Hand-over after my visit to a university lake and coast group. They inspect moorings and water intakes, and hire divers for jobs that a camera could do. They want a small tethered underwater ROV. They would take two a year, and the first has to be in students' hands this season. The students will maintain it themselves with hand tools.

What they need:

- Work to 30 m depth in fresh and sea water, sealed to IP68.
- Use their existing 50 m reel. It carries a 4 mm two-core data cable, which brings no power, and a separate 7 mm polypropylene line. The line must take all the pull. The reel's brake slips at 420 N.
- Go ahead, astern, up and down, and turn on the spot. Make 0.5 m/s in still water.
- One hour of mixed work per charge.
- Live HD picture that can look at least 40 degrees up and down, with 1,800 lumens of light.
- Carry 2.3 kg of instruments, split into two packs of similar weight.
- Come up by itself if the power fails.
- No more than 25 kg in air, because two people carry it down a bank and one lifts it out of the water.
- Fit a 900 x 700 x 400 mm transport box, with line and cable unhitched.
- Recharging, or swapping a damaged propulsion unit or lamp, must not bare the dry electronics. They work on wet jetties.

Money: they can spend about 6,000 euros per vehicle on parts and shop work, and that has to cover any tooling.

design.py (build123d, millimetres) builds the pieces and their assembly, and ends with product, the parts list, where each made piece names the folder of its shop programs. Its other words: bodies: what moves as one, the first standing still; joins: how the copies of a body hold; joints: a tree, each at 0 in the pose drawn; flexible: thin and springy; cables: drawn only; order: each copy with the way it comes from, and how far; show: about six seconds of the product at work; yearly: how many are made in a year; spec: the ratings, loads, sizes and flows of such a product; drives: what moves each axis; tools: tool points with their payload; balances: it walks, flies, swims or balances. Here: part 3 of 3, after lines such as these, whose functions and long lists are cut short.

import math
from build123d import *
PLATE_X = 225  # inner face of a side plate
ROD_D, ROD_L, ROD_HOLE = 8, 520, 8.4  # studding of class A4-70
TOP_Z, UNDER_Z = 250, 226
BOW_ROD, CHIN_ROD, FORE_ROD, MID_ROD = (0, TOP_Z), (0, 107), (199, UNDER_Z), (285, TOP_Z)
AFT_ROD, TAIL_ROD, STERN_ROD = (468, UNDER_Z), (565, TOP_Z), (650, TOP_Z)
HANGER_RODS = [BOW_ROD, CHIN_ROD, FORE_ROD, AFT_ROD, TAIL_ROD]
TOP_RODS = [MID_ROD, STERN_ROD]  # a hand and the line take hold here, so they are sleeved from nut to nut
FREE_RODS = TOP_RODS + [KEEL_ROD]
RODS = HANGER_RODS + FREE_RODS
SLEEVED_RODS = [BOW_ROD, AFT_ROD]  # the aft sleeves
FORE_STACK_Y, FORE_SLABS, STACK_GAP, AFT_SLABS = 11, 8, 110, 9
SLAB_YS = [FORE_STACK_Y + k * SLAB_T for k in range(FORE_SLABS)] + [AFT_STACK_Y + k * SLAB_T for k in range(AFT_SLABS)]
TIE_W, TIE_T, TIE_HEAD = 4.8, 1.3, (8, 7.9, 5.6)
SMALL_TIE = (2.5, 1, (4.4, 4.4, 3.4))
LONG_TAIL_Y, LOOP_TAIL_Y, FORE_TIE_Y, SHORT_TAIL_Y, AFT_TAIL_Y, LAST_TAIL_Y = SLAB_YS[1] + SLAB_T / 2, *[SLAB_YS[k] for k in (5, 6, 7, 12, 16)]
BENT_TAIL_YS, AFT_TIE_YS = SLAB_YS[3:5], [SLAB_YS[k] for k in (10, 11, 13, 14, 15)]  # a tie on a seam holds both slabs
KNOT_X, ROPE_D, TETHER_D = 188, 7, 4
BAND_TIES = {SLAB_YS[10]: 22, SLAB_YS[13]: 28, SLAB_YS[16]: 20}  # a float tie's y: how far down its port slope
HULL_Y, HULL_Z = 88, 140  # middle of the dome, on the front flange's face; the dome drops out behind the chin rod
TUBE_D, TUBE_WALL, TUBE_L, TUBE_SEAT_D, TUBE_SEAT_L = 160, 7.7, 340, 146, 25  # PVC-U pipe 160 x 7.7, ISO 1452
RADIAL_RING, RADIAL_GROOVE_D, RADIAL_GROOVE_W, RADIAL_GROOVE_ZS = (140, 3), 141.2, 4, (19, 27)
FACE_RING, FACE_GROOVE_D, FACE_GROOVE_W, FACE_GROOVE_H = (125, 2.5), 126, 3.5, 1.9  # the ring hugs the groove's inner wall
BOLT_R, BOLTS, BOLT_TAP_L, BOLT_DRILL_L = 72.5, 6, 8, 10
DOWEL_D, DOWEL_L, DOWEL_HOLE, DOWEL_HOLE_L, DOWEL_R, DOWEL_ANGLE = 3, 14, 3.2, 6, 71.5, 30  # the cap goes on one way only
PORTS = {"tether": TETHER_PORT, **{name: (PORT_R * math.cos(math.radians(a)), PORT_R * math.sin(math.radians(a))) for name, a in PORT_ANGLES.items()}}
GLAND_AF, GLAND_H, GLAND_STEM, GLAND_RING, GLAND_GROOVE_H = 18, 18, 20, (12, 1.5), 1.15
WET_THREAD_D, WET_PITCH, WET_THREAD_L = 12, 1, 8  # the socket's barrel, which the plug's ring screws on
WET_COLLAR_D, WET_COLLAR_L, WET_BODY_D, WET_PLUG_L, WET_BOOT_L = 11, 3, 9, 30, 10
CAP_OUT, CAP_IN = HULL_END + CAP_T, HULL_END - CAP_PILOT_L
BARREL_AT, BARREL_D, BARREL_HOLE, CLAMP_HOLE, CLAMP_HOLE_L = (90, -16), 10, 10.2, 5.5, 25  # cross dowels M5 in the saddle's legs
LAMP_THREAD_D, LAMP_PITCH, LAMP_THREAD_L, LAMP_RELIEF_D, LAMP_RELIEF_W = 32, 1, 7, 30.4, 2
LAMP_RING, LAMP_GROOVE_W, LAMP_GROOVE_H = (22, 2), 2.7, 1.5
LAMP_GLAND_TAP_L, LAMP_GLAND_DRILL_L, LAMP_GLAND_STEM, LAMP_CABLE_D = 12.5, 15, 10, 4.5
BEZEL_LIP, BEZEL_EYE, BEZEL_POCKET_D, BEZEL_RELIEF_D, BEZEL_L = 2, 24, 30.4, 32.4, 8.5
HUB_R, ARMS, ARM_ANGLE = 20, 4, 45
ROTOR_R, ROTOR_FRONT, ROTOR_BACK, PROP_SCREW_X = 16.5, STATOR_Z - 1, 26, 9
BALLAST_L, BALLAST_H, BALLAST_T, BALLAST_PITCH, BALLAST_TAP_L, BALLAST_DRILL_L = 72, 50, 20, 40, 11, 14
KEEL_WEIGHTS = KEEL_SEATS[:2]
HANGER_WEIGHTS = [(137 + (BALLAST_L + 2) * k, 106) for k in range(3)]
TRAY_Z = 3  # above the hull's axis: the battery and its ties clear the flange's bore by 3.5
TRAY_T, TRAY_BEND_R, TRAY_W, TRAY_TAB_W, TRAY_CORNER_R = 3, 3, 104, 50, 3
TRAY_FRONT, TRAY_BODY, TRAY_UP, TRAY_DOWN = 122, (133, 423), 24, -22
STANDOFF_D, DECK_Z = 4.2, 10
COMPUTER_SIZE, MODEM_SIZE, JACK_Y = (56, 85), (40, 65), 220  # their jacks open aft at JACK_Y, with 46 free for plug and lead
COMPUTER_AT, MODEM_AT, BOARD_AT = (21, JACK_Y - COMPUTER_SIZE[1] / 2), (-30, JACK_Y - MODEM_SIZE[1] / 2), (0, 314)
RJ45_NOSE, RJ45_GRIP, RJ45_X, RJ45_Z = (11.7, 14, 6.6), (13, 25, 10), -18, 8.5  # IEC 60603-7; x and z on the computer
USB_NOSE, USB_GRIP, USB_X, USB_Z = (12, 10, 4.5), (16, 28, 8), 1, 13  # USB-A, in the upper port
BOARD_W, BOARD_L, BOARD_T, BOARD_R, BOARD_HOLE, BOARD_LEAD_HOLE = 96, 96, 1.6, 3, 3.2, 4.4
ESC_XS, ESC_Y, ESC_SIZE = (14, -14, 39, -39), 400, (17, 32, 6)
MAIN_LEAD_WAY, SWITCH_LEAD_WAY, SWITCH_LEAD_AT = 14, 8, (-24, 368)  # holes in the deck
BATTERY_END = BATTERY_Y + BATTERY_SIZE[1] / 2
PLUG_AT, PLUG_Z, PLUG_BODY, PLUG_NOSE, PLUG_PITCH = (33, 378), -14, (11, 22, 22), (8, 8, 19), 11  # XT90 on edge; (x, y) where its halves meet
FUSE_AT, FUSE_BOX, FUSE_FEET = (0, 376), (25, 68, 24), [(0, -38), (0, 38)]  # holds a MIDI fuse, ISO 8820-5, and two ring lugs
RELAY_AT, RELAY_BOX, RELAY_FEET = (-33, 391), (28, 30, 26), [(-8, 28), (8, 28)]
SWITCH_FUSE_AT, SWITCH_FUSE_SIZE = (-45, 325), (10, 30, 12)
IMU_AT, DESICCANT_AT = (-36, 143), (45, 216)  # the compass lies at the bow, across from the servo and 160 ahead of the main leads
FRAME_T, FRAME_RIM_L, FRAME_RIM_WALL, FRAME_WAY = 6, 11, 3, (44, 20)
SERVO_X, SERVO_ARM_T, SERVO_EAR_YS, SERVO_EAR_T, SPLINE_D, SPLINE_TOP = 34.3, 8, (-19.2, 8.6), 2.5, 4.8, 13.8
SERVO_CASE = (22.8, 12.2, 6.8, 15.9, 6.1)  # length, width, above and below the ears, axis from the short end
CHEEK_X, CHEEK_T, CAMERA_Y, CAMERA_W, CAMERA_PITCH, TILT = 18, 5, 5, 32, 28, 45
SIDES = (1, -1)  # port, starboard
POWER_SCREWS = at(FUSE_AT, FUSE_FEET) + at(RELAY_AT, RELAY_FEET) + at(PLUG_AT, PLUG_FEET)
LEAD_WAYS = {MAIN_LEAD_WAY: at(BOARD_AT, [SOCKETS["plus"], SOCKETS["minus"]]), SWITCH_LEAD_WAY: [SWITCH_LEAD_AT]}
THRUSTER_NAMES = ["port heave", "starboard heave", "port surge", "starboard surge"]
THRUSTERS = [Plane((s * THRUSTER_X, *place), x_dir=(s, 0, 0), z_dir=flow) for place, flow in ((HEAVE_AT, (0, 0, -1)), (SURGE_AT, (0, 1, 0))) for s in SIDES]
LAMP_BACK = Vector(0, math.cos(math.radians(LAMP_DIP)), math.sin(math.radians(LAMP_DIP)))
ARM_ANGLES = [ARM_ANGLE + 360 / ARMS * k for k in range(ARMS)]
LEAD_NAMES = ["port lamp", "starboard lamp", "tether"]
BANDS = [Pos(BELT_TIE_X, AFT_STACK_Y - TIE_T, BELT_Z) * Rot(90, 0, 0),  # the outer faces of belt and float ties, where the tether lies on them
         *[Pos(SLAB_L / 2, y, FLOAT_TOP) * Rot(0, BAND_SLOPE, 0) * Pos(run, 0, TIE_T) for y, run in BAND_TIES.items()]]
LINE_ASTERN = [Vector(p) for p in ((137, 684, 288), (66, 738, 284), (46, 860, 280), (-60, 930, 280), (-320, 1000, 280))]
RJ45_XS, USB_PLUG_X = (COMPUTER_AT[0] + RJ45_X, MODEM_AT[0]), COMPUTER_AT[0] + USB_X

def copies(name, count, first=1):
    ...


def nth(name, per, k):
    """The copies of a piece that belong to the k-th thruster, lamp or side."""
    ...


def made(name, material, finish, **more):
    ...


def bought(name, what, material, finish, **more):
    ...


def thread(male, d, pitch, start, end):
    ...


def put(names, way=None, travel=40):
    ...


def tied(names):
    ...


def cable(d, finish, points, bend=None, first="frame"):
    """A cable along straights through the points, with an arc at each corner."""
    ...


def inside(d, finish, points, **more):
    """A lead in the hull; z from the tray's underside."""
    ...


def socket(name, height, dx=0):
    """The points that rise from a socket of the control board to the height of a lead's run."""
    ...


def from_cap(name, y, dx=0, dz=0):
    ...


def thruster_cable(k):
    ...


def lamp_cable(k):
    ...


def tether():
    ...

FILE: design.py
def thruster_steps(k):
    t, n = THRUSTERS[k], k + 1
    aft, fore, out = t.z_dir, -t.z_dir, t.x_dir
    bushes = nth("Shaft bush", 2, k)
    motor = [put(f"Thruster base-{n}"), put(bushes[0], fore, 15), put(bushes[1], aft, 15), put([f"Motor stator-{n}", f"Motor rotor-{n}"], aft, 45),
             put(f"Shaft collar-{n}", fore, 15), put(f"Collar screw-{n}", out, 20), put(PROPELLERS[k], aft, 30), put(nth("Propeller screw", 2, k), aft, 15),
             put(f"Nose cone-{n}", fore, 15), put(nth("Cone screw", 2, k), fore, 45)]
    screws = [put(name, t.x_dir * math.cos(math.radians(a)) + t.y_dir * math.sin(math.radians(a)), 20) for name, a in zip(nth("Nozzle screw", ARMS, k), ARM_ANGLES)]
    return [{"group": f"motor {n}", "steps": motor},
            {"group": f"thruster {n}", "steps": [put(f"Thruster nozzle-{n}"), put(nth("Pad insert", 4, k), out, 12), put(f"@motor {n}", fore, 45), *screws]}]


def lamp_steps(k):
    n, back, front = k + 1, LAMP_BACK, -LAMP_BACK
    return [{"group": f"lamp gland {n}", "steps": [put(f"Lamp penetrator-{n}"), put(f"Penetrator O-ring-{len(PORTS) + n}", front, 15)]},
            {"group": f"lamp {n}", "steps": [put(f"Lamp body-{n}"), put(f"@lamp gland {n}", back, 15), put(f"LED module-{n}", front, 20), put(f"Lamp O-ring-{n}", front, 10),
                                             put(f"Lamp window-{n}", front, 10), put(f"Lamp bezel-{n}", front, 20), put(f"Lamp bracket-{n}", (SIDES[k], 0, 0), 15)]}]


def weight_steps(k, count, before):
    out, first = (SIDES[k], 0, 0), before + k * count
    return [put(copies("Ballast weight", count, first + 1), (-SIDES[k], 0, 0), 20), put(copies("Ballast washer", 2 * count, 2 * first + 1), out, 10),
            put(copies("Ballast screw", 2 * count, 2 * first + 1), out, 30)]


def on_rods(name, row, rods):
    return [nth(name, len(RODS), row)[RODS.index(rod)] for rod in rods]


def inner_nut_steps(k, rods):
    return [put(on_rods("Rod nut", k, rods), (SIDES[k], 0, 0), 55), put(on_rods("Rod washer", k, rods), (SIDES[k], 0, 0), 45)]


def outer_nut_steps(k, rods):
    return [put(on_rods("Rod washer", k + 2, rods), (SIDES[k], 0, 0), 35), put(on_rods("Lock nut", k, rods), (SIDES[k], 0, 0), 35)]


def plate_steps(k):
    out, inward = (SIDES[k], 0, 0), (-SIDES[k], 0, 0)
    steps = [put(f"Side plate-{k + 1}"), *weight_steps(k, len(KEEL_WEIGHTS), 0),
             put(f"Trim weight-{k + 1}", inward, 20), put(f"Trim washer-{k + 1}", out, 10), put(f"Trim screw-{k + 1}", out, 30)]
    for t in (k, k + 2):
        steps += [put(f"@thruster {t + 1}", inward, 30), put(nth("Pad washer", 4, t), out, 10), put(nth("Pad screw", 4, t), out, 25)]
    if k:  # the starboard plate brings the rods that pass through no hanger
        steps += [*[put(f"@rod {n + 1}", inward, 35) for n in range(len(FREE_RODS))], *outer_nut_steps(k, FREE_RODS), put(copies("Top sleeve", len(TOP_RODS)) + ["Keel sleeve-1"], inward, ROD_L)]
    return {"group": f"side {k + 1}", "steps": steps}


def closing_steps(k, rods):
    out = (SIDES[k], 0, 0)
    return [put(nth("Sleeve washer", 2, k + 2), out, 150), put(nth("End sleeve", 2, k), out, 150), *inner_nut_steps(k, rods), put(f"@side {k + 1}", out, ROD_L if k else 150), *outer_nut_steps(k, rods)]

FORE, AFT, ABOVE, BELOW, PORT, STARBOARD = (0, -1, 0), (0, 1, 0), (0, 0, 1), (0, 0, -1), (1, 0, 0), (-1, 0, 0)
STEM_END = CAP_OUT - GLAND_STEM
PROPELLERS = ["Right propeller-1", "Left propeller-1", "Right propeller-2", "Left propeller-2"]
FITTINGS = copies("Thruster socket", 4) + copies("Lead socket", 3) + ["Depth sensor-1", "Vent-1", "Main switch-1", "Relief valve-1", "Charging socket-1"]
SLABS = copies("Float slab", FORE_SLABS + AFT_SLABS)
FLOAT_TIES = {**dict(zip(copies("Bent tailed tie", 2) + copies("Aft float tie", 5), BENT_TAIL_YS + AFT_TIE_YS)), "Fore float tie-1": FORE_TIE_Y, "Long tailed tie-1": LONG_TAIL_Y,
              "Loop tailed tie-1": LOOP_TAIL_Y, "Short tailed tie-1": SHORT_TAIL_Y, "Aft tailed tie-1": AFT_TAIL_Y, "Last tailed tie-1": LAST_TAIL_Y}
A4, NAVY, BLUE, BLACK, ANODISED = "stainless steel 316", "#222a48 plastic", "#1457e0 plastic", "#17181c plastic", "black anodised"
MOTOR = "flooded brushless outrunner motor 2616, 300 KV, 16.8 V 16 A, coated stator and rotor, vented bell"
SERVO_UNIT = "hobby servo micro 13 g, metal gears, 0.18 N m"
THRUSTER_PLUG = "sealed cable plug with locking ring M12 x 1, three poles, 20 A, 100 m, moulded on cable 6"
LEAD_PLUG = "sealed cable plug with locking ring M12 x 1, two poles, 5 A, 100 m, moulded on cable 4 to 4.5"
STEM = [thread(True, 10, 1.5, (0, 0, 0), (0, 0, -GLAND_STEM))]
BARREL = [thread(True, WET_THREAD_D, WET_PITCH, (0, 0, GLAND_H), (0, 0, GLAND_H - WET_THREAD_L - 2 * WET_PITCH))]
RING = [thread(False, WET_THREAD_D, WET_PITCH, (0, 0, -WET_THREAD_L), (0, 0, WET_COLLAR_L))]
# Ballast, trim, clamp, lamp, pad, propeller and collar screws are set with thread-locking compound; those of dome and cap with grease.
FASTENERS = {"Tie rod": f"ROD M8x{ROD_L}", "Rod nut": "ISO4032 M8", "Lock nut": "ISO7040 M8", "Rod washer": "ISO7089 M8", "Sleeve washer": "ISO7089 M8", "Hanger washer": "ISO7089 M5",
             "Saddle screw": "TAPPING 4.8x25", "Ballast washer": "ISO7089 M6", "Ballast screw": "ISO7380 M6x20", "Dome screw": "ISO4762 M3x20", "Cap screw": "ISO4762 M3x16",
             "Penetrator nut": "ISO4035 M10", "Tray screw": "ISO4762 M4x10", "Tray washer": "ISO7089 M4", "Board standoff": "STANDOFF M3x10", "Computer standoff": "STANDOFF M2.5x10",
             "Board screw": "ISO7045 M3x6", "Computer screw": "ISO7045 M2.5x6", "Frame screw": "ISO4762 M3x10", "Servo screw": "TAPPING 2.2x9.5", "Spline screw": "ISO7045 M2x6",
             "Camera screw": "TAPPING 2.2x6.5", "Lamp screw": "ISO4762 M5x25", "Collar screw": "ISO4026 M3x4", "Propeller screw": "ISO7380 M3x8", "Cone screw": "TAPPING 2.9x13",
             "Nozzle screw": "TAPPING 2.9x13", "Pad washer": "ISO7089 M3", "Pad screw": "ISO7380 M3x16", "Clamp washer": "ISO7089 M5", "Clamp screw": "ISO4762 M5x45",
             "Trim washer": "ISO7089 M6", "Trim screw": "ISO7380 M6x20", "Tether washer": "ISO7089 M5", "Tether screw": "ISO4762 M5x30", "Tether nut": "ISO7040 M5",
             "Clip washer": "ISO7089 M4", "Clip screw": "TAPPING 3.9x16", "Cap dowel": f"ISO2338 {DOWEL_D}x{DOWEL_L}"}
O_RINGS = {"Radial O-ring": RADIAL_RING, "Face O-ring": FACE_RING, "Penetrator O-ring": GLAND_RING, "Lamp O-ring": LAMP_RING}
# Each float and belt tie is a chain of stock ties, drawn as one band
TIES = {"Fore float tie": 1030, "Aft float tie": 1030, "Long tailed tie": 1200, "Loop tailed tie": 1200, "Short tailed tie": 1200, "Aft tailed tie": 1200,
        "Bent tailed tie": 1200, "Last tailed tie": 1200, "Belt tie": 1300, "Upper harness tie": 200, "Lower harness tie": 200, "Battery tie": 300,
        "Tether tie": 100, "Band tie": 100, "Stern tie": 100, "Line tie": 100}  # those of battery and harness are of the releasable kind
ESC_FRONT, ESC_BACK, ESC_Z = ESC_Y - ESC_SIZE[1] / 2, ESC_Y + ESC_SIZE[1] / 2, TRAY_T + ESC_SIZE[2] / 2
PLUG_FRONT, SOCKET_BACK = PLUG_AT[1] - PLUG_BODY[1], PLUG_AT[1] + PLUG_BODY[1]
FUSE_FRONT, FUSE_BACK = FUSE_AT[1] - FUSE_BOX[1] / 2, FUSE_AT[1] + FUSE_BOX[1] / 2
RELAY_FRONT, RELAY_BACK = RELAY_AT[1] - RELAY_BOX[1] / 2, RELAY_AT[1] + RELAY_BOX[1] / 2
SWITCH_FUSE_FRONT, SWITCH_FUSE_BACK = SWITCH_FUSE_AT[1] - SWITCH_FUSE_SIZE[1] / 2, SWITCH_FUSE_AT[1] + SWITCH_FUSE_SIZE[1] / 2
DECK_TOP, LUG_Z, PACK_LEAD_Z, SERVO_LEAD_X = DECK_Z + BOARD_T, -14, -37, SERVO_X + 11.9
PLUS_Z, MINUS_Z = PLUG_Z - PLUG_PITCH / 2, PLUG_Z + PLUG_PITCH / 2
PLUS_PAD, MINUS_PAD = LEAD_WAYS[MAIN_LEAD_WAY]
RJ45_BACK, USB_BACK, MODEM_TERMINAL = JACK_Y + RJ45_GRIP[1], JACK_Y + USB_GRIP[1], MODEM_AT[1] - 26
RED_WIRE, BLACK_WIRE, GREY_WIRE = "red rubber", "black rubber", "grey plastic"

product = {
    "name": "Tethered open-frame ROV",
    "yearly": 2,
    "pieces": {
        **made("Side plate", "HDPE", NAVY), **made("Hanger", "HDPE", NAVY), **made("Saddle", "HDPE", NAVY), **made("Saddle clamp", "HDPE", NAVY),
        **made("Middle sleeve", A4, "stainless steel"), **made("End sleeve", A4, "stainless steel"), **made("Keel sleeve", A4, "stainless steel"),
        **made("Top sleeve", A4, "stainless steel", folder="keel_sleeve"),
        **made("Trim weight", A4, "#1457e0 paint", threads=[thread(False, 6, 1, (0, 0, 0), (0, 0, -BALLAST_TAP_L))]), **made("Tether clamp", "PA12", BLACK),
        **made("Ballast weight", A4, "stainless steel", threads=[thread(False, 6, 1, (s * BALLAST_PITCH / 2, 0, 0), (s * BALLAST_PITCH / 2, 0, -BALLAST_TAP_L)) for s in SIDES]),
        **made("Float slab", "foam", "#f4f1ee plastic"), **made("Trim block", "foam", "#f4f1ee plastic"), **made("Name card", "acrylic", "#86c9d2 plastic"),
        **made("Hull tube", "PVC", "#23283a plastic"), **made("Hull liner", "PVC", "grey plastic"),
        **made("Seal flange", "aluminium 6061-T6", ANODISED), **made("Dome ring", "aluminium 6061-T6", ANODISED), **made("Rear cap", "aluminium 6061-T6", ANODISED),
        **made("Tray", "aluminium 5052-H32", "aluminium"), **made("Control board", "FR4", "green plastic"), **made("Battery pad", "rubber EPDM", "black rubber"),
        **made("Camera frame", "PA12", BLACK), **made("Camera cradle", "PA12", "#d8d8de plastic"),
        **made("Lamp body", "aluminium 6061-T6", ANODISED, threads=[thread(True, LAMP_THREAD_D, LAMP_PITCH, (0, 0, 0), (0, 0, LAMP_THREAD_L))]),
        **made("Lamp bezel", "aluminium 6061-T6", "clear anodised aluminium", threads=[thread(False, LAMP_THREAD_D, LAMP_PITCH, (0, 0, BEZEL_L), (0, 0, 0))]),
        **made("Lamp window", "acrylic", "clear"), **made("Lamp bracket", "PA12", BLACK),
        **made("Thruster nozzle", "PA12", BLACK), **made("Thruster base", "PA12", BLACK), **made("Nose cone", "PA12", BLUE),
        **made("Right propeller", "PA12", BLUE), **made("Left propeller", "PA12", BLUE),
        **{name: {"bought": size, "material": A4, "finish": "stainless steel"} for name, size in FASTENERS.items()},
        **{name: {"bought": f"ORING {bore}x{cord}", "material": "rubber NBR", "finish": "black rubber"} for name, (bore, cord) in O_RINGS.items()},
        **{name: {"bought": f"black UV-proof zip tie, {TIE_W if length > 100 else SMALL_TIE[0]} wide, {length} long",
                  "material": "pa66", "finish": "#101014 plastic", "flexible": True} for name, length in TIES.items()},
        "Pad insert": {"bought": "INSERT M3x6"},
        **bought("Rope knot", "polypropylene rope 7 mm, hitched", "PP", "#f0602c plastic", grams=6),
        **bought("Anchor knot", "polypropylene rope 7 mm, hitched", "PP", "#f0602c plastic", grams=4),
        **bought("Cross dowel", "cross dowel barrel nut M5, 10 x 10, slotted, stainless", A4, "stainless steel", threads=[thread(False, 5, 0.8, (0, -BARREL_D / 2, 0), (0, BARREL_D / 2, 0))]),
        **bought("Dome", "optical acrylic dome port 124, flange 138", "acrylic", "clear"),
        **bought("Thruster socket", "sealed bulkhead socket M10 x 20, three poles, 20 A, 100 m, with tails", "aluminium 6061-T6", "red anodised", grams=13, threads=STEM + BARREL),
        **bought("Lead socket", "sealed bulkhead socket M10 x 20, two poles, 5 A, 100 m, with tails", "aluminium 6061-T6", "red anodised", grams=12, threads=STEM + BARREL),
        **bought("Thruster plug", THRUSTER_PLUG, "TPU", "black rubber", grams=5), **bought("Thruster plug ring", THRUSTER_PLUG, "acetal (POM)", "black plastic", threads=RING),
        **bought("Lead plug", LEAD_PLUG, "TPU", "black rubber", grams=4), **bought("Lead plug ring", LEAD_PLUG, "acetal (POM)", "black plastic", threads=RING),
        **bought("Cable clip", "nylon P-clip 6 mm, 10 wide, M4, black", "pa6", "black plastic", grams=0.65, flexible=True),
        **bought("Lamp penetrator", "compression cable gland penetrator M10 x 10, for cable 4 to 4.5", "aluminium 6061-T6", ANODISED, grams=9,
                 threads=[thread(True, 10, 1.5, (0, 0, 0), (0, 0, -LAMP_GLAND_STEM))]),
        **bought("Depth sensor", "bulkhead depth and temperature sensor M10, 30 bar, I2C 5 V", "aluminium 6061-T6", "blue anodised", grams=12, threads=STEM),
        **bought("Vent", "bulkhead vent and vacuum test plug M10, bored 6 x 3.5 at its inner end", "aluminium 6061-T6", ANODISED, grams=13, threads=STEM),
        **bought("Vent membrane", "press-in vent 6 x 3, rim 8, expanded PTFE membrane moulded into a nylon bush, 4 open, 50 ml/min at 0.07 bar", "pa6", "white plastic", grams=0.1),
        **bought("Main switch", "sealed rotary bulkhead switch M10, 26 V 5 A", "aluminium 6061-T6", "red anodised", grams=18, threads=STEM),
        **bought("Relief valve", "bulkhead pressure relief valve M10, opens at 0.3 bar inside", "aluminium 6061-T6", ANODISED, grams=14, threads=STEM),
        **bought("Charging socket", "sealed bulkhead connector M10, two poles, 12 A, with its blanking plug", "aluminium 6061-T6", "blue anodised", grams=20, threads=STEM),
        **bought("LED module", "LED module 12 to 17 V 10 W with driver, thermal fold-back at 65 C and lens, 1000 lm", "aluminium", "#fff4dc plastic", grams=5),  # it dims when left on in air
        **bought("Motor stator", MOTOR, "copper on silicon steel", "copper", grams=50),
        **bought("Motor rotor", MOTOR, A4, "stainless steel", grams=72,
                 threads=[thread(False, 3, 0.5, (s * PROP_SCREW_X, 0, ROTOR_BACK), (s * PROP_SCREW_X, 0, ROTOR_BACK - 4.5)) for s in SIDES]),
        **bought("Shaft bush", "flanged plain bush 5 x 7 x 5, flange 11, acetal, for use under water", "acetal (POM)", "dark grey plastic", grams=0.22),
        **bought("Shaft collar", "shaft collar DIN 705 A5", A4, "stainless steel", threads=[thread(False, 3, 0.5, (5, 0, 0), (2.5, 0, 0))]),
        **bought("Servo case", SERVO_UNIT, "pa6, glass-filled", "black plastic", grams=12.7),
        **bought("Servo output", SERVO_UNIT, "brass", "brass", grams=0.7, threads=[thread(False, 2, 0.4, (0, 0, SPLINE_TOP), (0, 0, SPLINE_TOP - 4.2))]),
        **bought("Servo horn", "single-arm horn for a 21-tooth 4.8 spline", "pa6", "white plastic", grams=0.2),
        **bought("Camera", "USB camera module 32 x 32, 1080p, M12 lens, 5 V 1 W", "FR4", "#b9bcc8 plastic", grams=17),
        **bought("Computer", "single-board computer 85 x 56, 5 V 5 W", "FR4", "green plastic", grams=46),
        **bought("Tether modem", "power-line Ethernet modem module, 7 to 28 V 2.5 W", "FR4", "blue plastic", grams=30),
        **bought("Inertial unit", "inertial, compass and humidity sensor module, I2C 5 V", "FR4", "purple plastic", grams=3),
        **bought("Speed controller", "reversing brushless speed controller 7 to 26 V 30 A", "FR4", "blue plastic", grams=16),
        **bought("Battery", "lithium battery pack 14.8 V 16 Ah, 80 A, with balancing protection board, thermistor and two leads", "lithium cells", "#2a62b8 plastic", grams=1300),
        **bought("Main fuse", "MIDI fuse 32 V 70 A in screw-down holder", "PA6-GF30", "black plastic", grams=45),
        **bought("Switch fuse", "mini blade fuse 32 V 5 A in in-line holder", "pa6", "black plastic", grams=5),
        **bought("Battery plug", "XT90 plug with screw flange, 90 A", "pa6", "yellow plastic", grams=9),
        **bought("Battery socket", "XT90 socket, 90 A", "pa6", "yellow plastic", grams=7),
        **bought("Ethernet plug", "RJ45 plug, moulded on a slim patch lead", "PC", "blue plastic", grams=3),
        **bought("Camera plug", "USB-A plug, moulded on the camera's lead", "PVC", "black plastic", grams=5),
        **bought("Main relay", "automotive relay 80 A, coil 12 V with diode", "PA6-GF30", "black plastic", grams=42),
        **bought("Lead grommet", "rubber grommet, hole 14, bore 11, sheet 3", "rubber EPDM", "black rubber"),
        **bought("Switch grommet", "rubber grommet, hole 8, bore 5, sheet 3", "rubber EPDM", "black rubber"),
        **bought("Desiccant", "silica gel sachet 5 g", "silica gel", "white plastic", grams=5),
    },
    "bodies": {
        "frame": ["Side plate-1"],
        **{f"{name} rotor": [f"Motor rotor-{k + 1}", f"Shaft collar-{k + 1}", f"Collar screw-{k + 1}", PROPELLERS[k], *nth("Propeller screw", 2, k)] for k, name in enumerate(THRUSTER_NAMES)},
        "camera": ["Servo output-1", "Servo horn-1", "Camera cradle-1", "Spline screw-1", "Camera-1", *copies("Camera screw", 4)],
    },
    "joins": [
        *[[a, b, "glue"] for stack in (SLABS[:FORE_SLABS], SLABS[FORE_SLABS:]) for a, b in zip(stack, stack[1:])],
        *[[tie, SLABS[max(k for k, start in enumerate(SLAB_YS) if start <= y)], "tie"] for tie, y in FLOAT_TIES.items()],
        *[[tie, plate, "tie"] for tie in FLOAT_TIES for plate in copies("Side plate", 2)],
        ["Belt tie-1", SLABS[FORE_SLABS], "tie"], ["Belt tie-1", SLABS[-1], "tie"],
        ["Trim block-1", SLABS[FORE_SLABS - 1], "glue"],
        *[["Name card-1", tie, "glue"] for tie in copies("Bent tailed tie", 2) + ["Fore float tie-1"]],
        *[[f"{level} harness tie-{n}", f"Hanger-{n}", "tie"] for level in ("Upper", "Lower") for n in (1, 2)],
        *[[tie, "Top sleeve-1", "tie"] for tie in copies("Tether tie", 2)], ["Stern tie-1", "Top sleeve-2", "tie"], ["Rope knot-1", "Top sleeve-2", "tie"],
        *[[tie, band, "tie"] for tie, band in zip(copies("Band tie", len(BANDS)), ["Belt tie-1", *[name for name, y in FLOAT_TIES.items() if y in BAND_TIES]])],
        *[[tie, other, "tie"] for tie in copies("Battery tie", 2) for other in ("Battery-1", "Tray-1")],
        *[[name, "Tray-1", "press"] for name in copies("Board standoff", 8) + copies("Computer standoff", 4)],  # self-clinching
        *[[name, "Tray-1", "glue"] for name in copies("Speed controller", 4) + copies("Desiccant", 2) + ["Inertial unit-1", "Battery pad-1", "Switch fuse-1"]],  # double-sided tape
        *[[plug, jack, "press"] for plug, jack in (("Battery socket-1", "Battery plug-1"), ("Ethernet plug-1", "Computer-1"), ("Ethernet plug-2", "Tether modem-1"),
                                                   ("Camera plug-1", "Computer-1"))],  # held by their spring contacts, and pulled by hand
        ["Cap dowel-1", "Rear cap-1", "press"],
        ["Vent membrane-1", "Vent-1", "press"],
        *[[name, f"Seal flange-{k + 1}", "press"] for k in range(2) for name in nth("Radial O-ring", 2, k)],  # stretched into their grooves
        *[[f"LED module-{n}", f"Lamp body-{n}", "glue"] for n in (1, 2)],  # heat-conducting epoxy
        *[[f"Motor stator-{k + 1}", f"Thruster base-{k + 1}", "glue"] for k in range(4)],
        *[[name, f"Thruster base-{k + 1}", "press"] for k in range(4) for name in nth("Shaft bush", 2, k)],
        *[[name, f"Thruster nozzle-{k + 1}", "press"] for k in range(4) for name in nth("Pad insert", 4, k)],  # knurled and heat-set
    ],
    "joints": [
        *[{"name": name, "type": "hinge", "on": "frame", "moves": f"{name} rotor", "at": list(t.origin), "axis": list(t.z_dir)} for name, t in zip(THRUSTER_NAMES, THRUSTERS)],
        {"name": "camera tilt", "type": "hinge", "on": "frame", "moves": "camera", "at": [CHEEK_X + CHEEK_T, HULL_Y, HULL_Z], "axis": [1, 0, 0], "range": [-TILT, TILT]},
    ],
    "drives": [
        *[{"joint": name, "by": [f"Motor stator-{k + 1}", f"Motor rotor-{k + 1}"], "rated": 0.4, "peak": 0.48, "speed": 18000} for k, name in enumerate(THRUSTER_NAMES)],
        {"joint": "camera tilt", "by": ["Servo case-1", "Servo output-1"], "rated": 0.06, "peak": 0.18, "speed": 400},
    ],
    "tools": [{"on": "Side plate-1", "at": [PLATE_X, *KEEL_WEIGHTS[0]], "payload_kg": 2.3}],  # carried in place of ballast
    "balances": True,  # it swims; ashore it stands on its keels and is carried by the plates' windows
    # Rails
    #   14.8 V, 50 A, 63 A at most: battery > XT90 > 70 A fuse > 80 A relay > control board, in 6 mm2 silicone wire.
    #   14.8 V, 4 x 12.6 A, 15.7 A at most: 20 A fuse and shunt on the board > XT30 > 30 A speed controller > 20 A socket and plug > three-core cable > thruster motor.
    #     The board's controller gives the pulses, reads the four currents, holds their sum to 50 A, cuts a fouled thruster, and stops all 1 s after the link drops.
    #   14.8 V, 2.7 A, from ahead of the 70 A fuse, so that the link outlives it: 5 A fuse > main switch > the relay's coil (0.2 A; the switch so cuts every drive),
    #     two lamps (0.7 A each, by a MOSFET and a 5 A socket and plug), tether modem (0.2 A), step-down converter (0.9 A).
    #   5 V, 3 A from that converter: computer with camera (1.2 A), tilt servo (0.8 A), controller, depth sensor and inertial unit (I2C).
    #   16.8 V, 3.5 A from the charger: charging socket > the same 5 A fuse > battery, with the switch off and the vent open; the hull stays shut.
    #   The tether carries data only, by its plug to the modem; the orange line takes the pull. Of their 50 m the first metre is drawn
    # The sockets' tails are soldered to the speed controllers on the bench, once their nuts are on; a thruster or lamp is changed with the hull shut.
    # A lead of several cores is drawn as one cable, and the small plugs on the control board are left off
    "cables": [
        tether(),
        cable(ROPE_D, "#f0602c plastic", [(KNOT_X - ROPE_D, STERN_ROD[0] + 4, TOP_Z + 9), *LINE_ASTERN], bend=85),
        cable(ROPE_D, "#f0602c plastic", [(KNOT_X, AFT_ROD[0] + 7, UNDER_Z + 5), (KNOT_X, STERN_ROD[0] - 3, TOP_Z - 7)]),
        *[thruster_cable(k) for k in range(4)],
        *[lamp_cable(k) for k in range(2)],
        inside(4.6, RED_WIRE, [(15, BATTERY_END, PACK_LEAD_Z), (12, 380, -45), (12, 421, -45), (PLUG_AT[0], 421, PLUS_Z), (PLUG_AT[0], SOCKET_BACK, PLUS_Z)], bend=14),
        inside(4.6, BLACK_WIRE, [(5, BATTERY_END, PACK_LEAD_Z), (3, 430, PACK_LEAD_Z), (PLUG_AT[0], 430, MINUS_Z), (PLUG_AT[0], SOCKET_BACK, MINUS_Z)], bend=14),
        inside(4.6, RED_WIRE, [(PLUG_AT[0], PLUG_FRONT, PLUS_Z), (PLUG_AT[0], FUSE_FRONT - 22, PLUS_Z), (FUSE_AT[0], FUSE_FRONT - 22, LUG_Z), (FUSE_AT[0], FUSE_FRONT, LUG_Z)]),
        inside(4.6, RED_WIRE, [(FUSE_AT[0], FUSE_BACK, LUG_Z), (FUSE_AT[0], FUSE_BACK + 20, LUG_Z), (RELAY_AT[0], FUSE_BACK + 20, LUG_Z), (RELAY_AT[0], RELAY_BACK, LUG_Z)]),
        inside(4.6, RED_WIRE, [(RELAY_AT[0], RELAY_FRONT, LUG_Z), (RELAY_AT[0], RELAY_FRONT - 12, LUG_Z), (*PLUS_PAD, LUG_Z), (*PLUS_PAD, DECK_Z)]),
        inside(4.6, BLACK_WIRE, [(PLUG_AT[0], PLUG_FRONT, MINUS_Z), (PLUG_AT[0], PLUG_FRONT - 5, MINUS_Z), (*MINUS_PAD, MINUS_Z), (*MINUS_PAD, DECK_Z)]),
        inside(2, RED_WIRE, [(-FUSE_BOX[0] / 2, FUSE_FRONT + 10, -21), (SWITCH_FUSE_AT[0], 328, -21), (SWITCH_FUSE_AT[0], SWITCH_FUSE_FRONT - 10, -21),
                             (SWITCH_FUSE_AT[0], SWITCH_FUSE_FRONT - 10, -6), (SWITCH_FUSE_AT[0], SWITCH_FUSE_FRONT, -6)]),
        inside(2, RED_WIRE, [(SWITCH_FUSE_AT[0], SWITCH_FUSE_BACK, -6), (SWITCH_FUSE_AT[0], 350, -6), (-40, 368, -33), *from_cap("switch", 425, -2.5)[::-1]]),
        inside(2, RED_WIRE, [*from_cap("switch", 400, 1, 2), (PORTS["switch"][0] + 1, 400, -RELAY_BOX[2])]),
        inside(2, RED_WIRE, [(SWITCH_LEAD_AT[0], RELAY_FRONT, -20), (*SWITCH_LEAD_AT, -20), (*SWITCH_LEAD_AT, 34), (-26, 325, 34), *socket("switch", 34)[::-1]]),
        inside(2, RED_WIRE, [*from_cap("switch", 436, 0, -2.5), *from_cap("charge", 436, -2)[::-1]]),
        inside(2, BLACK_WIRE, [*from_cap("charge", 420, 2), (-22, 396, -38), (-22, 396, -RELAY_BOX[2])]),
        inside(2, BLACK_WIRE, [(-22, 384, -RELAY_BOX[2]), (-18, 380, -30), (19, 350, -29), (19, 350, -12), (PLUG_AT[0] - PLUG_BODY[0] / 2, PLUG_FRONT + 3, MINUS_Z)]),
        *[inside(2.8, colour, [*socket(f"esc {k + 1}", 35, dx), (x + dx, ESC_FRONT - 9, 35), (x + dx, ESC_FRONT - 9, ESC_Z + 1), (x + dx, ESC_FRONT, ESC_Z + 1)], bend=8.5)
          for k, x in enumerate(ESC_XS) for dx, colour in ((2.5, RED_WIRE), (-2.5, BLACK_WIRE))],
        *[inside(1.4, "white plastic", [*socket("signals", 38, x / 8), (x - math.copysign(6.5, x), 345, 38), (x - math.copysign(6.5, x), ESC_FRONT - 6, 38),
                                        (x - math.copysign(6.5, x), ESC_FRONT - 6, ESC_Z + 1), (x - math.copysign(6.5, x), ESC_FRONT, ESC_Z + 1)]) for x in ESC_XS],
        *[inside(4.2, BLACK_WIRE, [*from_cap(name, STEM_END - 9), (x, ESC_BACK + 9, ESC_Z + 1), (x, ESC_BACK, ESC_Z + 1)]) for name, x in zip(THRUSTER_NAMES, ESC_XS)],
        *[inside(2.6, BLACK_WIRE, [*from_cap(name, 400), (s * 24, 345, 44), *socket(name, 32)[::-1]]) for s, name in zip(SIDES, LEAD_NAMES)],
        inside(2.4, GREY_WIRE, [*from_cap("depth", STEM_END - 8), (51, 424, 12), (48, 330, 26), *socket("depth", 26)[::-1]]),
        inside(2.4, GREY_WIRE, [(IMU_AT[0], IMU_AT[1] + 4, TRAY_T + BOARD_T + 5), (IMU_AT[0], IMU_AT[1] + 4, 27), (-44, 180, 28), *socket("imu", 28)[::-1]]),
        inside(2.6, "#e6dfa8 plastic", [*from_cap("tether", 430), (0, 390, 49), (-8, 260, 49), (MODEM_AT[0] - 3, MODEM_TERMINAL, 36), (MODEM_AT[0] - 3, MODEM_TERMINAL, DECK_TOP + 10)]),
        inside(2.2, RED_WIRE, [*socket("modem", 32), (MODEM_AT[0] + 4, MODEM_TERMINAL, 32), (MODEM_AT[0] + 4, MODEM_TERMINAL, DECK_TOP + 10)]),
        inside(4, "blue plastic", [(x, y, DECK_Z + RJ45_Z) for x, y in ((RJ45_XS[0], RJ45_BACK), (RJ45_XS[0], RJ45_BACK + 15), (RJ45_XS[1], RJ45_BACK + 15), (RJ45_XS[1], RJ45_BACK))]),
        inside(2.6, GREY_WIRE, [*socket("computer", 35), (COMPUTER_AT[0] - 24.5, COMPUTER_AT[1] + 5, 35), (COMPUTER_AT[0] - 24.5, COMPUTER_AT[1] + 5, DECK_TOP + 8.5)]),
        *[inside(1.2, colour, [(SERVO_LEAD_X, HULL_Y - SERVO_CASE[4], 1.3 * k - TRAY_Z), (SERVO_LEAD_X, HULL_Y - 13 + 1.3 * k, 1.3 * k - TRAY_Z), (FRAME_WAY[0], HULL_Y - 13 + 1.3 * k, 14 - 1.3 * k),
                               (FRAME_WAY[0], TRAY_FRONT + 10, 17 - 1.3 * k), (40, 190, 31 - 1.3 * k), *socket("servo", 31 - 1.3 * k, 2.5 * k)[::-1]])
          for k, colour in ((-1, BLACK_WIRE), (0, RED_WIRE), (1, "orange plastic"))],
        inside(2, BLACK_WIRE, [(-8, HULL_Y + CAMERA_Y + 6, -TRAY_Z), (-8, HULL_Y + 20, -TRAY_Z), (-28, HULL_Y + 12, -9), (-FRAME_WAY[0], HULL_Y + 16, FRAME_WAY[1] - TRAY_Z),
                               (-FRAME_WAY[0], TRAY_FRONT + 8, FRAME_WAY[1] - TRAY_Z), (-20, 145, 42), (USB_PLUG_X, 215, 43), (USB_PLUG_X, USB_BACK + 10, 43),
                               (USB_PLUG_X, USB_BACK + 10, DECK_Z + USB_Z), (USB_PLUG_X, USB_BACK, DECK_Z + USB_Z)], first="camera"),
    ],
    "order": [
        *[step for k in range(4) for step in thruster_steps(k)],
        *[step for k in range(2) for step in lamp_steps(k)],
        *[{"group": f"fitting {k + 1}", "steps": [put(name), put(f"Penetrator O-ring-{k + 1}", FORE, 30)]} for k, name in enumerate(FITTINGS)],
        {"group": "tray", "steps": [put("Tray-1"), put(copies("Board standoff", 8) + copies("Computer standoff", 4), BELOW, 20),
                                    put(copies("Lead grommet", 2) + ["Switch grommet-1"], ABOVE, 15)]},
        {"group": "electronics", "steps": [
            put("Rear cap-1"), put("Cap dowel-1", AFT, 20), *[put(f"@fitting {k + 1}", AFT, 30) for k in range(len(PORTS))], put(copies("Penetrator nut", len(PORTS)), FORE, 20), put("Vent membrane-1", FORE, 20),
            put("@tray", FORE, 30), put(copies("Tray washer", 2), FORE, 20), put(copies("Tray screw", 2), FORE, 20),
            put("Camera frame-1", FORE, 20), put(copies("Frame screw", 2), FORE, 20),
            put(["Servo case-1", "Servo output-1"], ABOVE, 30), put(copies("Servo screw", 2), STARBOARD, 15), put("Servo horn-1", STARBOARD, 10),
            put("Camera cradle-1", STARBOARD, 15), put("Spline screw-1", STARBOARD, 10), put("Camera-1", FORE, 30), put(copies("Camera screw", 4), FORE, 25),
            put(["Main fuse-1", "Main relay-1", "Battery plug-1"], BELOW, 40), put(copies("Board screw", len(POWER_SCREWS), 9), BELOW, 40), put("Battery pad-1", BELOW, 70),
            put("Battery-1", BELOW, 70), tied(copies("Battery tie", 2)), put("Battery socket-1", AFT, 10),
            put(copies("Desiccant", 2) + ["Switch fuse-1"], BELOW, 50), put(copies("Speed controller", 4) + ["Inertial unit-1"], ABOVE, 60),
            put(["Control board-1", "Computer-1", "Tether modem-1"], ABOVE, 60), put(copies("Board screw", 8) + copies("Computer screw", 4), ABOVE, 50),
            put(copies("Ethernet plug", 2) + ["Camera plug-1"], AFT, 16)]},
        *[{"group": f"flange {k + 1}", "steps": [put(f"Seal flange-{k + 1}"), put(nth("Radial O-ring", 2, k)[0], way, 25), put(nth("Radial O-ring", 2, k)[1], way, 15),
                                                 put(f"Face O-ring-{k + 1}", -Vector(way), 10)]} for k, way in enumerate((AFT, FORE))],
        {"group": "hull", "steps": [put("Hull tube-1"), put("@flange 1", FORE, 35), put("Hull liner-1", AFT, TUBE_L), put("@flange 2", AFT, 35),
                                    put("Dome-1", FORE, 30), put("Dome ring-1", FORE, 70), put(copies("Dome screw", BOLTS), FORE, 70),
                                    put("@electronics", AFT, TUBE_L + 60), put(copies("Cap screw", BOLTS), AFT, 40)]},
        *[{"group": f"rod {n + 1}", "steps": [put(on_rods("Tie rod", 0, [rod])), *inner_nut_steps(1, [rod])]} for n, rod in enumerate(FREE_RODS)],
        *[plate_steps(k) for k in range(2)],
        *[{"group": f"hanger {k + 1}", "steps": [put(f"Hanger-{k + 1}"), *weight_steps(k, len(HANGER_WEIGHTS), 2 * len(KEEL_WEIGHTS))]} for k in range(2)],
        put("@hanger 1"), put(copies("Saddle", 2), STARBOARD, 20), put("@hanger 2", STARBOARD, 40),
        *[step for k, out in enumerate((PORT, STARBOARD)) for step in (
            put(nth("Hanger washer", 5, k)[:4], out, 10), put(nth("Saddle screw", 4, k), out, 35),
            put(f"@lamp {k + 1}", FORE, 80), put(nth("Hanger washer", 5, k)[4], out, 10), put(f"Lamp screw-{k + 1}", out, 35))],
        put("Tether clamp-1", PORT, 20), put(nth("Tether washer", 2, 0), STARBOARD, 10), put(copies("Tether screw", 2), STARBOARD, 40),
        put(nth("Tether washer", 2, 1), PORT, 15), put(copies("Tether nut", 2), PORT, 15),
        put(copies("Sleeve washer", 4), ABOVE, 50), put(copies("Middle sleeve", 2), ABOVE, 50), put(on_rods("Tie rod", 0, HANGER_RODS), PORT, 400),
        *closing_steps(1, HANGER_RODS), *closing_steps(0, RODS),
        # the cables of lamps, heave thrusters and tether are laid into the saddles' slots, and the hull comes up shut and tested
        put(copies("Cable clip", 2), AFT, 20), put(copies("Clip washer", 2), AFT, 10), put(copies("Clip screw", 2), AFT, 25),
        put("@hull", BELOW, 230), put(nth("Cross dowel", 2, 0), FORE, 15), put(nth("Cross dowel", 2, 1), AFT, 15), put(copies("Saddle clamp", 2), BELOW, 70),
        put(copies("Clamp washer", 4), BELOW, 10), put(copies("Clamp screw", 4), BELOW, 50), tied(["Anchor knot-1"]),
        *[put([f"{kind} plug-{n + 1}", f"{kind} plug ring-{n + 1}"], AFT, 20) for kind, names in (("Lead", LEAD_NAMES), ("Thruster", THRUSTER_NAMES)) for n in range(len(names))],
        tied(copies("Upper harness tie", 2) + copies("Lower harness tie", 2)),
        *[put(name, ABOVE, 60) for name in SLABS],
        tied(["Belt tie-1"]), tied(FLOAT_TIES), tied(["Rope knot-1"]), tied(copies("Tether tie", 2) + copies("Band tie", len(BANDS)) + ["Stern tie-1", "Line tie-1"]),
        put(["Trim block-1", "Name card-1"], ABOVE, 30),
    ],
    "show": [
        {"light": True, "seconds": 0.5},
        {"move": {"port heave": 1080, "starboard heave": -1080, "camera tilt": TILT}, "seconds": 1.5},  # dive, looking down
        {"move": {"port heave": 1440, "starboard heave": -1440, "port surge": -1440, "starboard surge": 1440, "camera tilt": 0}, "seconds": 1.5, "steady": True},  # ahead
        {"move": {"port surge": -2160, "starboard surge": 720, "camera tilt": -TILT}, "seconds": 1.2, "steady": True},  # turn on the spot
        {"move": {"port heave": 360, "starboard heave": -360, "camera tilt": 0}, "seconds": 1.3},  # surface
    ],
    "spec": {
        "grams": 19400,  # an estimate, from the size of floats and hull
        "volts": 14.8, "ip": 68, "run_hours": 1,
        "loads": [{"on": "Top sleeve-2", "newtons": 420, "way": list(AFT), "at": [KNOT_X, *STERN_ROD]},
                  {"on": f"End sleeve-{SLEEVED_RODS.index(AFT_ROD) + 1}", "newtons": 420, "way": list(AFT), "at": [KNOT_X, *AFT_ROD]},  # the same at its anchor, if the hitch slips
                  {"on": "Top sleeve-1", "newtons": 220, "way": list(ABOVE), "at": [0, *MID_ROD]},  # lifted by the middle rod
                  *[{"on": f"Thruster base-{k + 1}", "newtons": 35, "way": list(-t.z_dir), "at": list(t.origin)} for k, t in enumerate(THRUSTERS) if t.origin.X > 0]],  # full thrust; starboard alike
    },
}
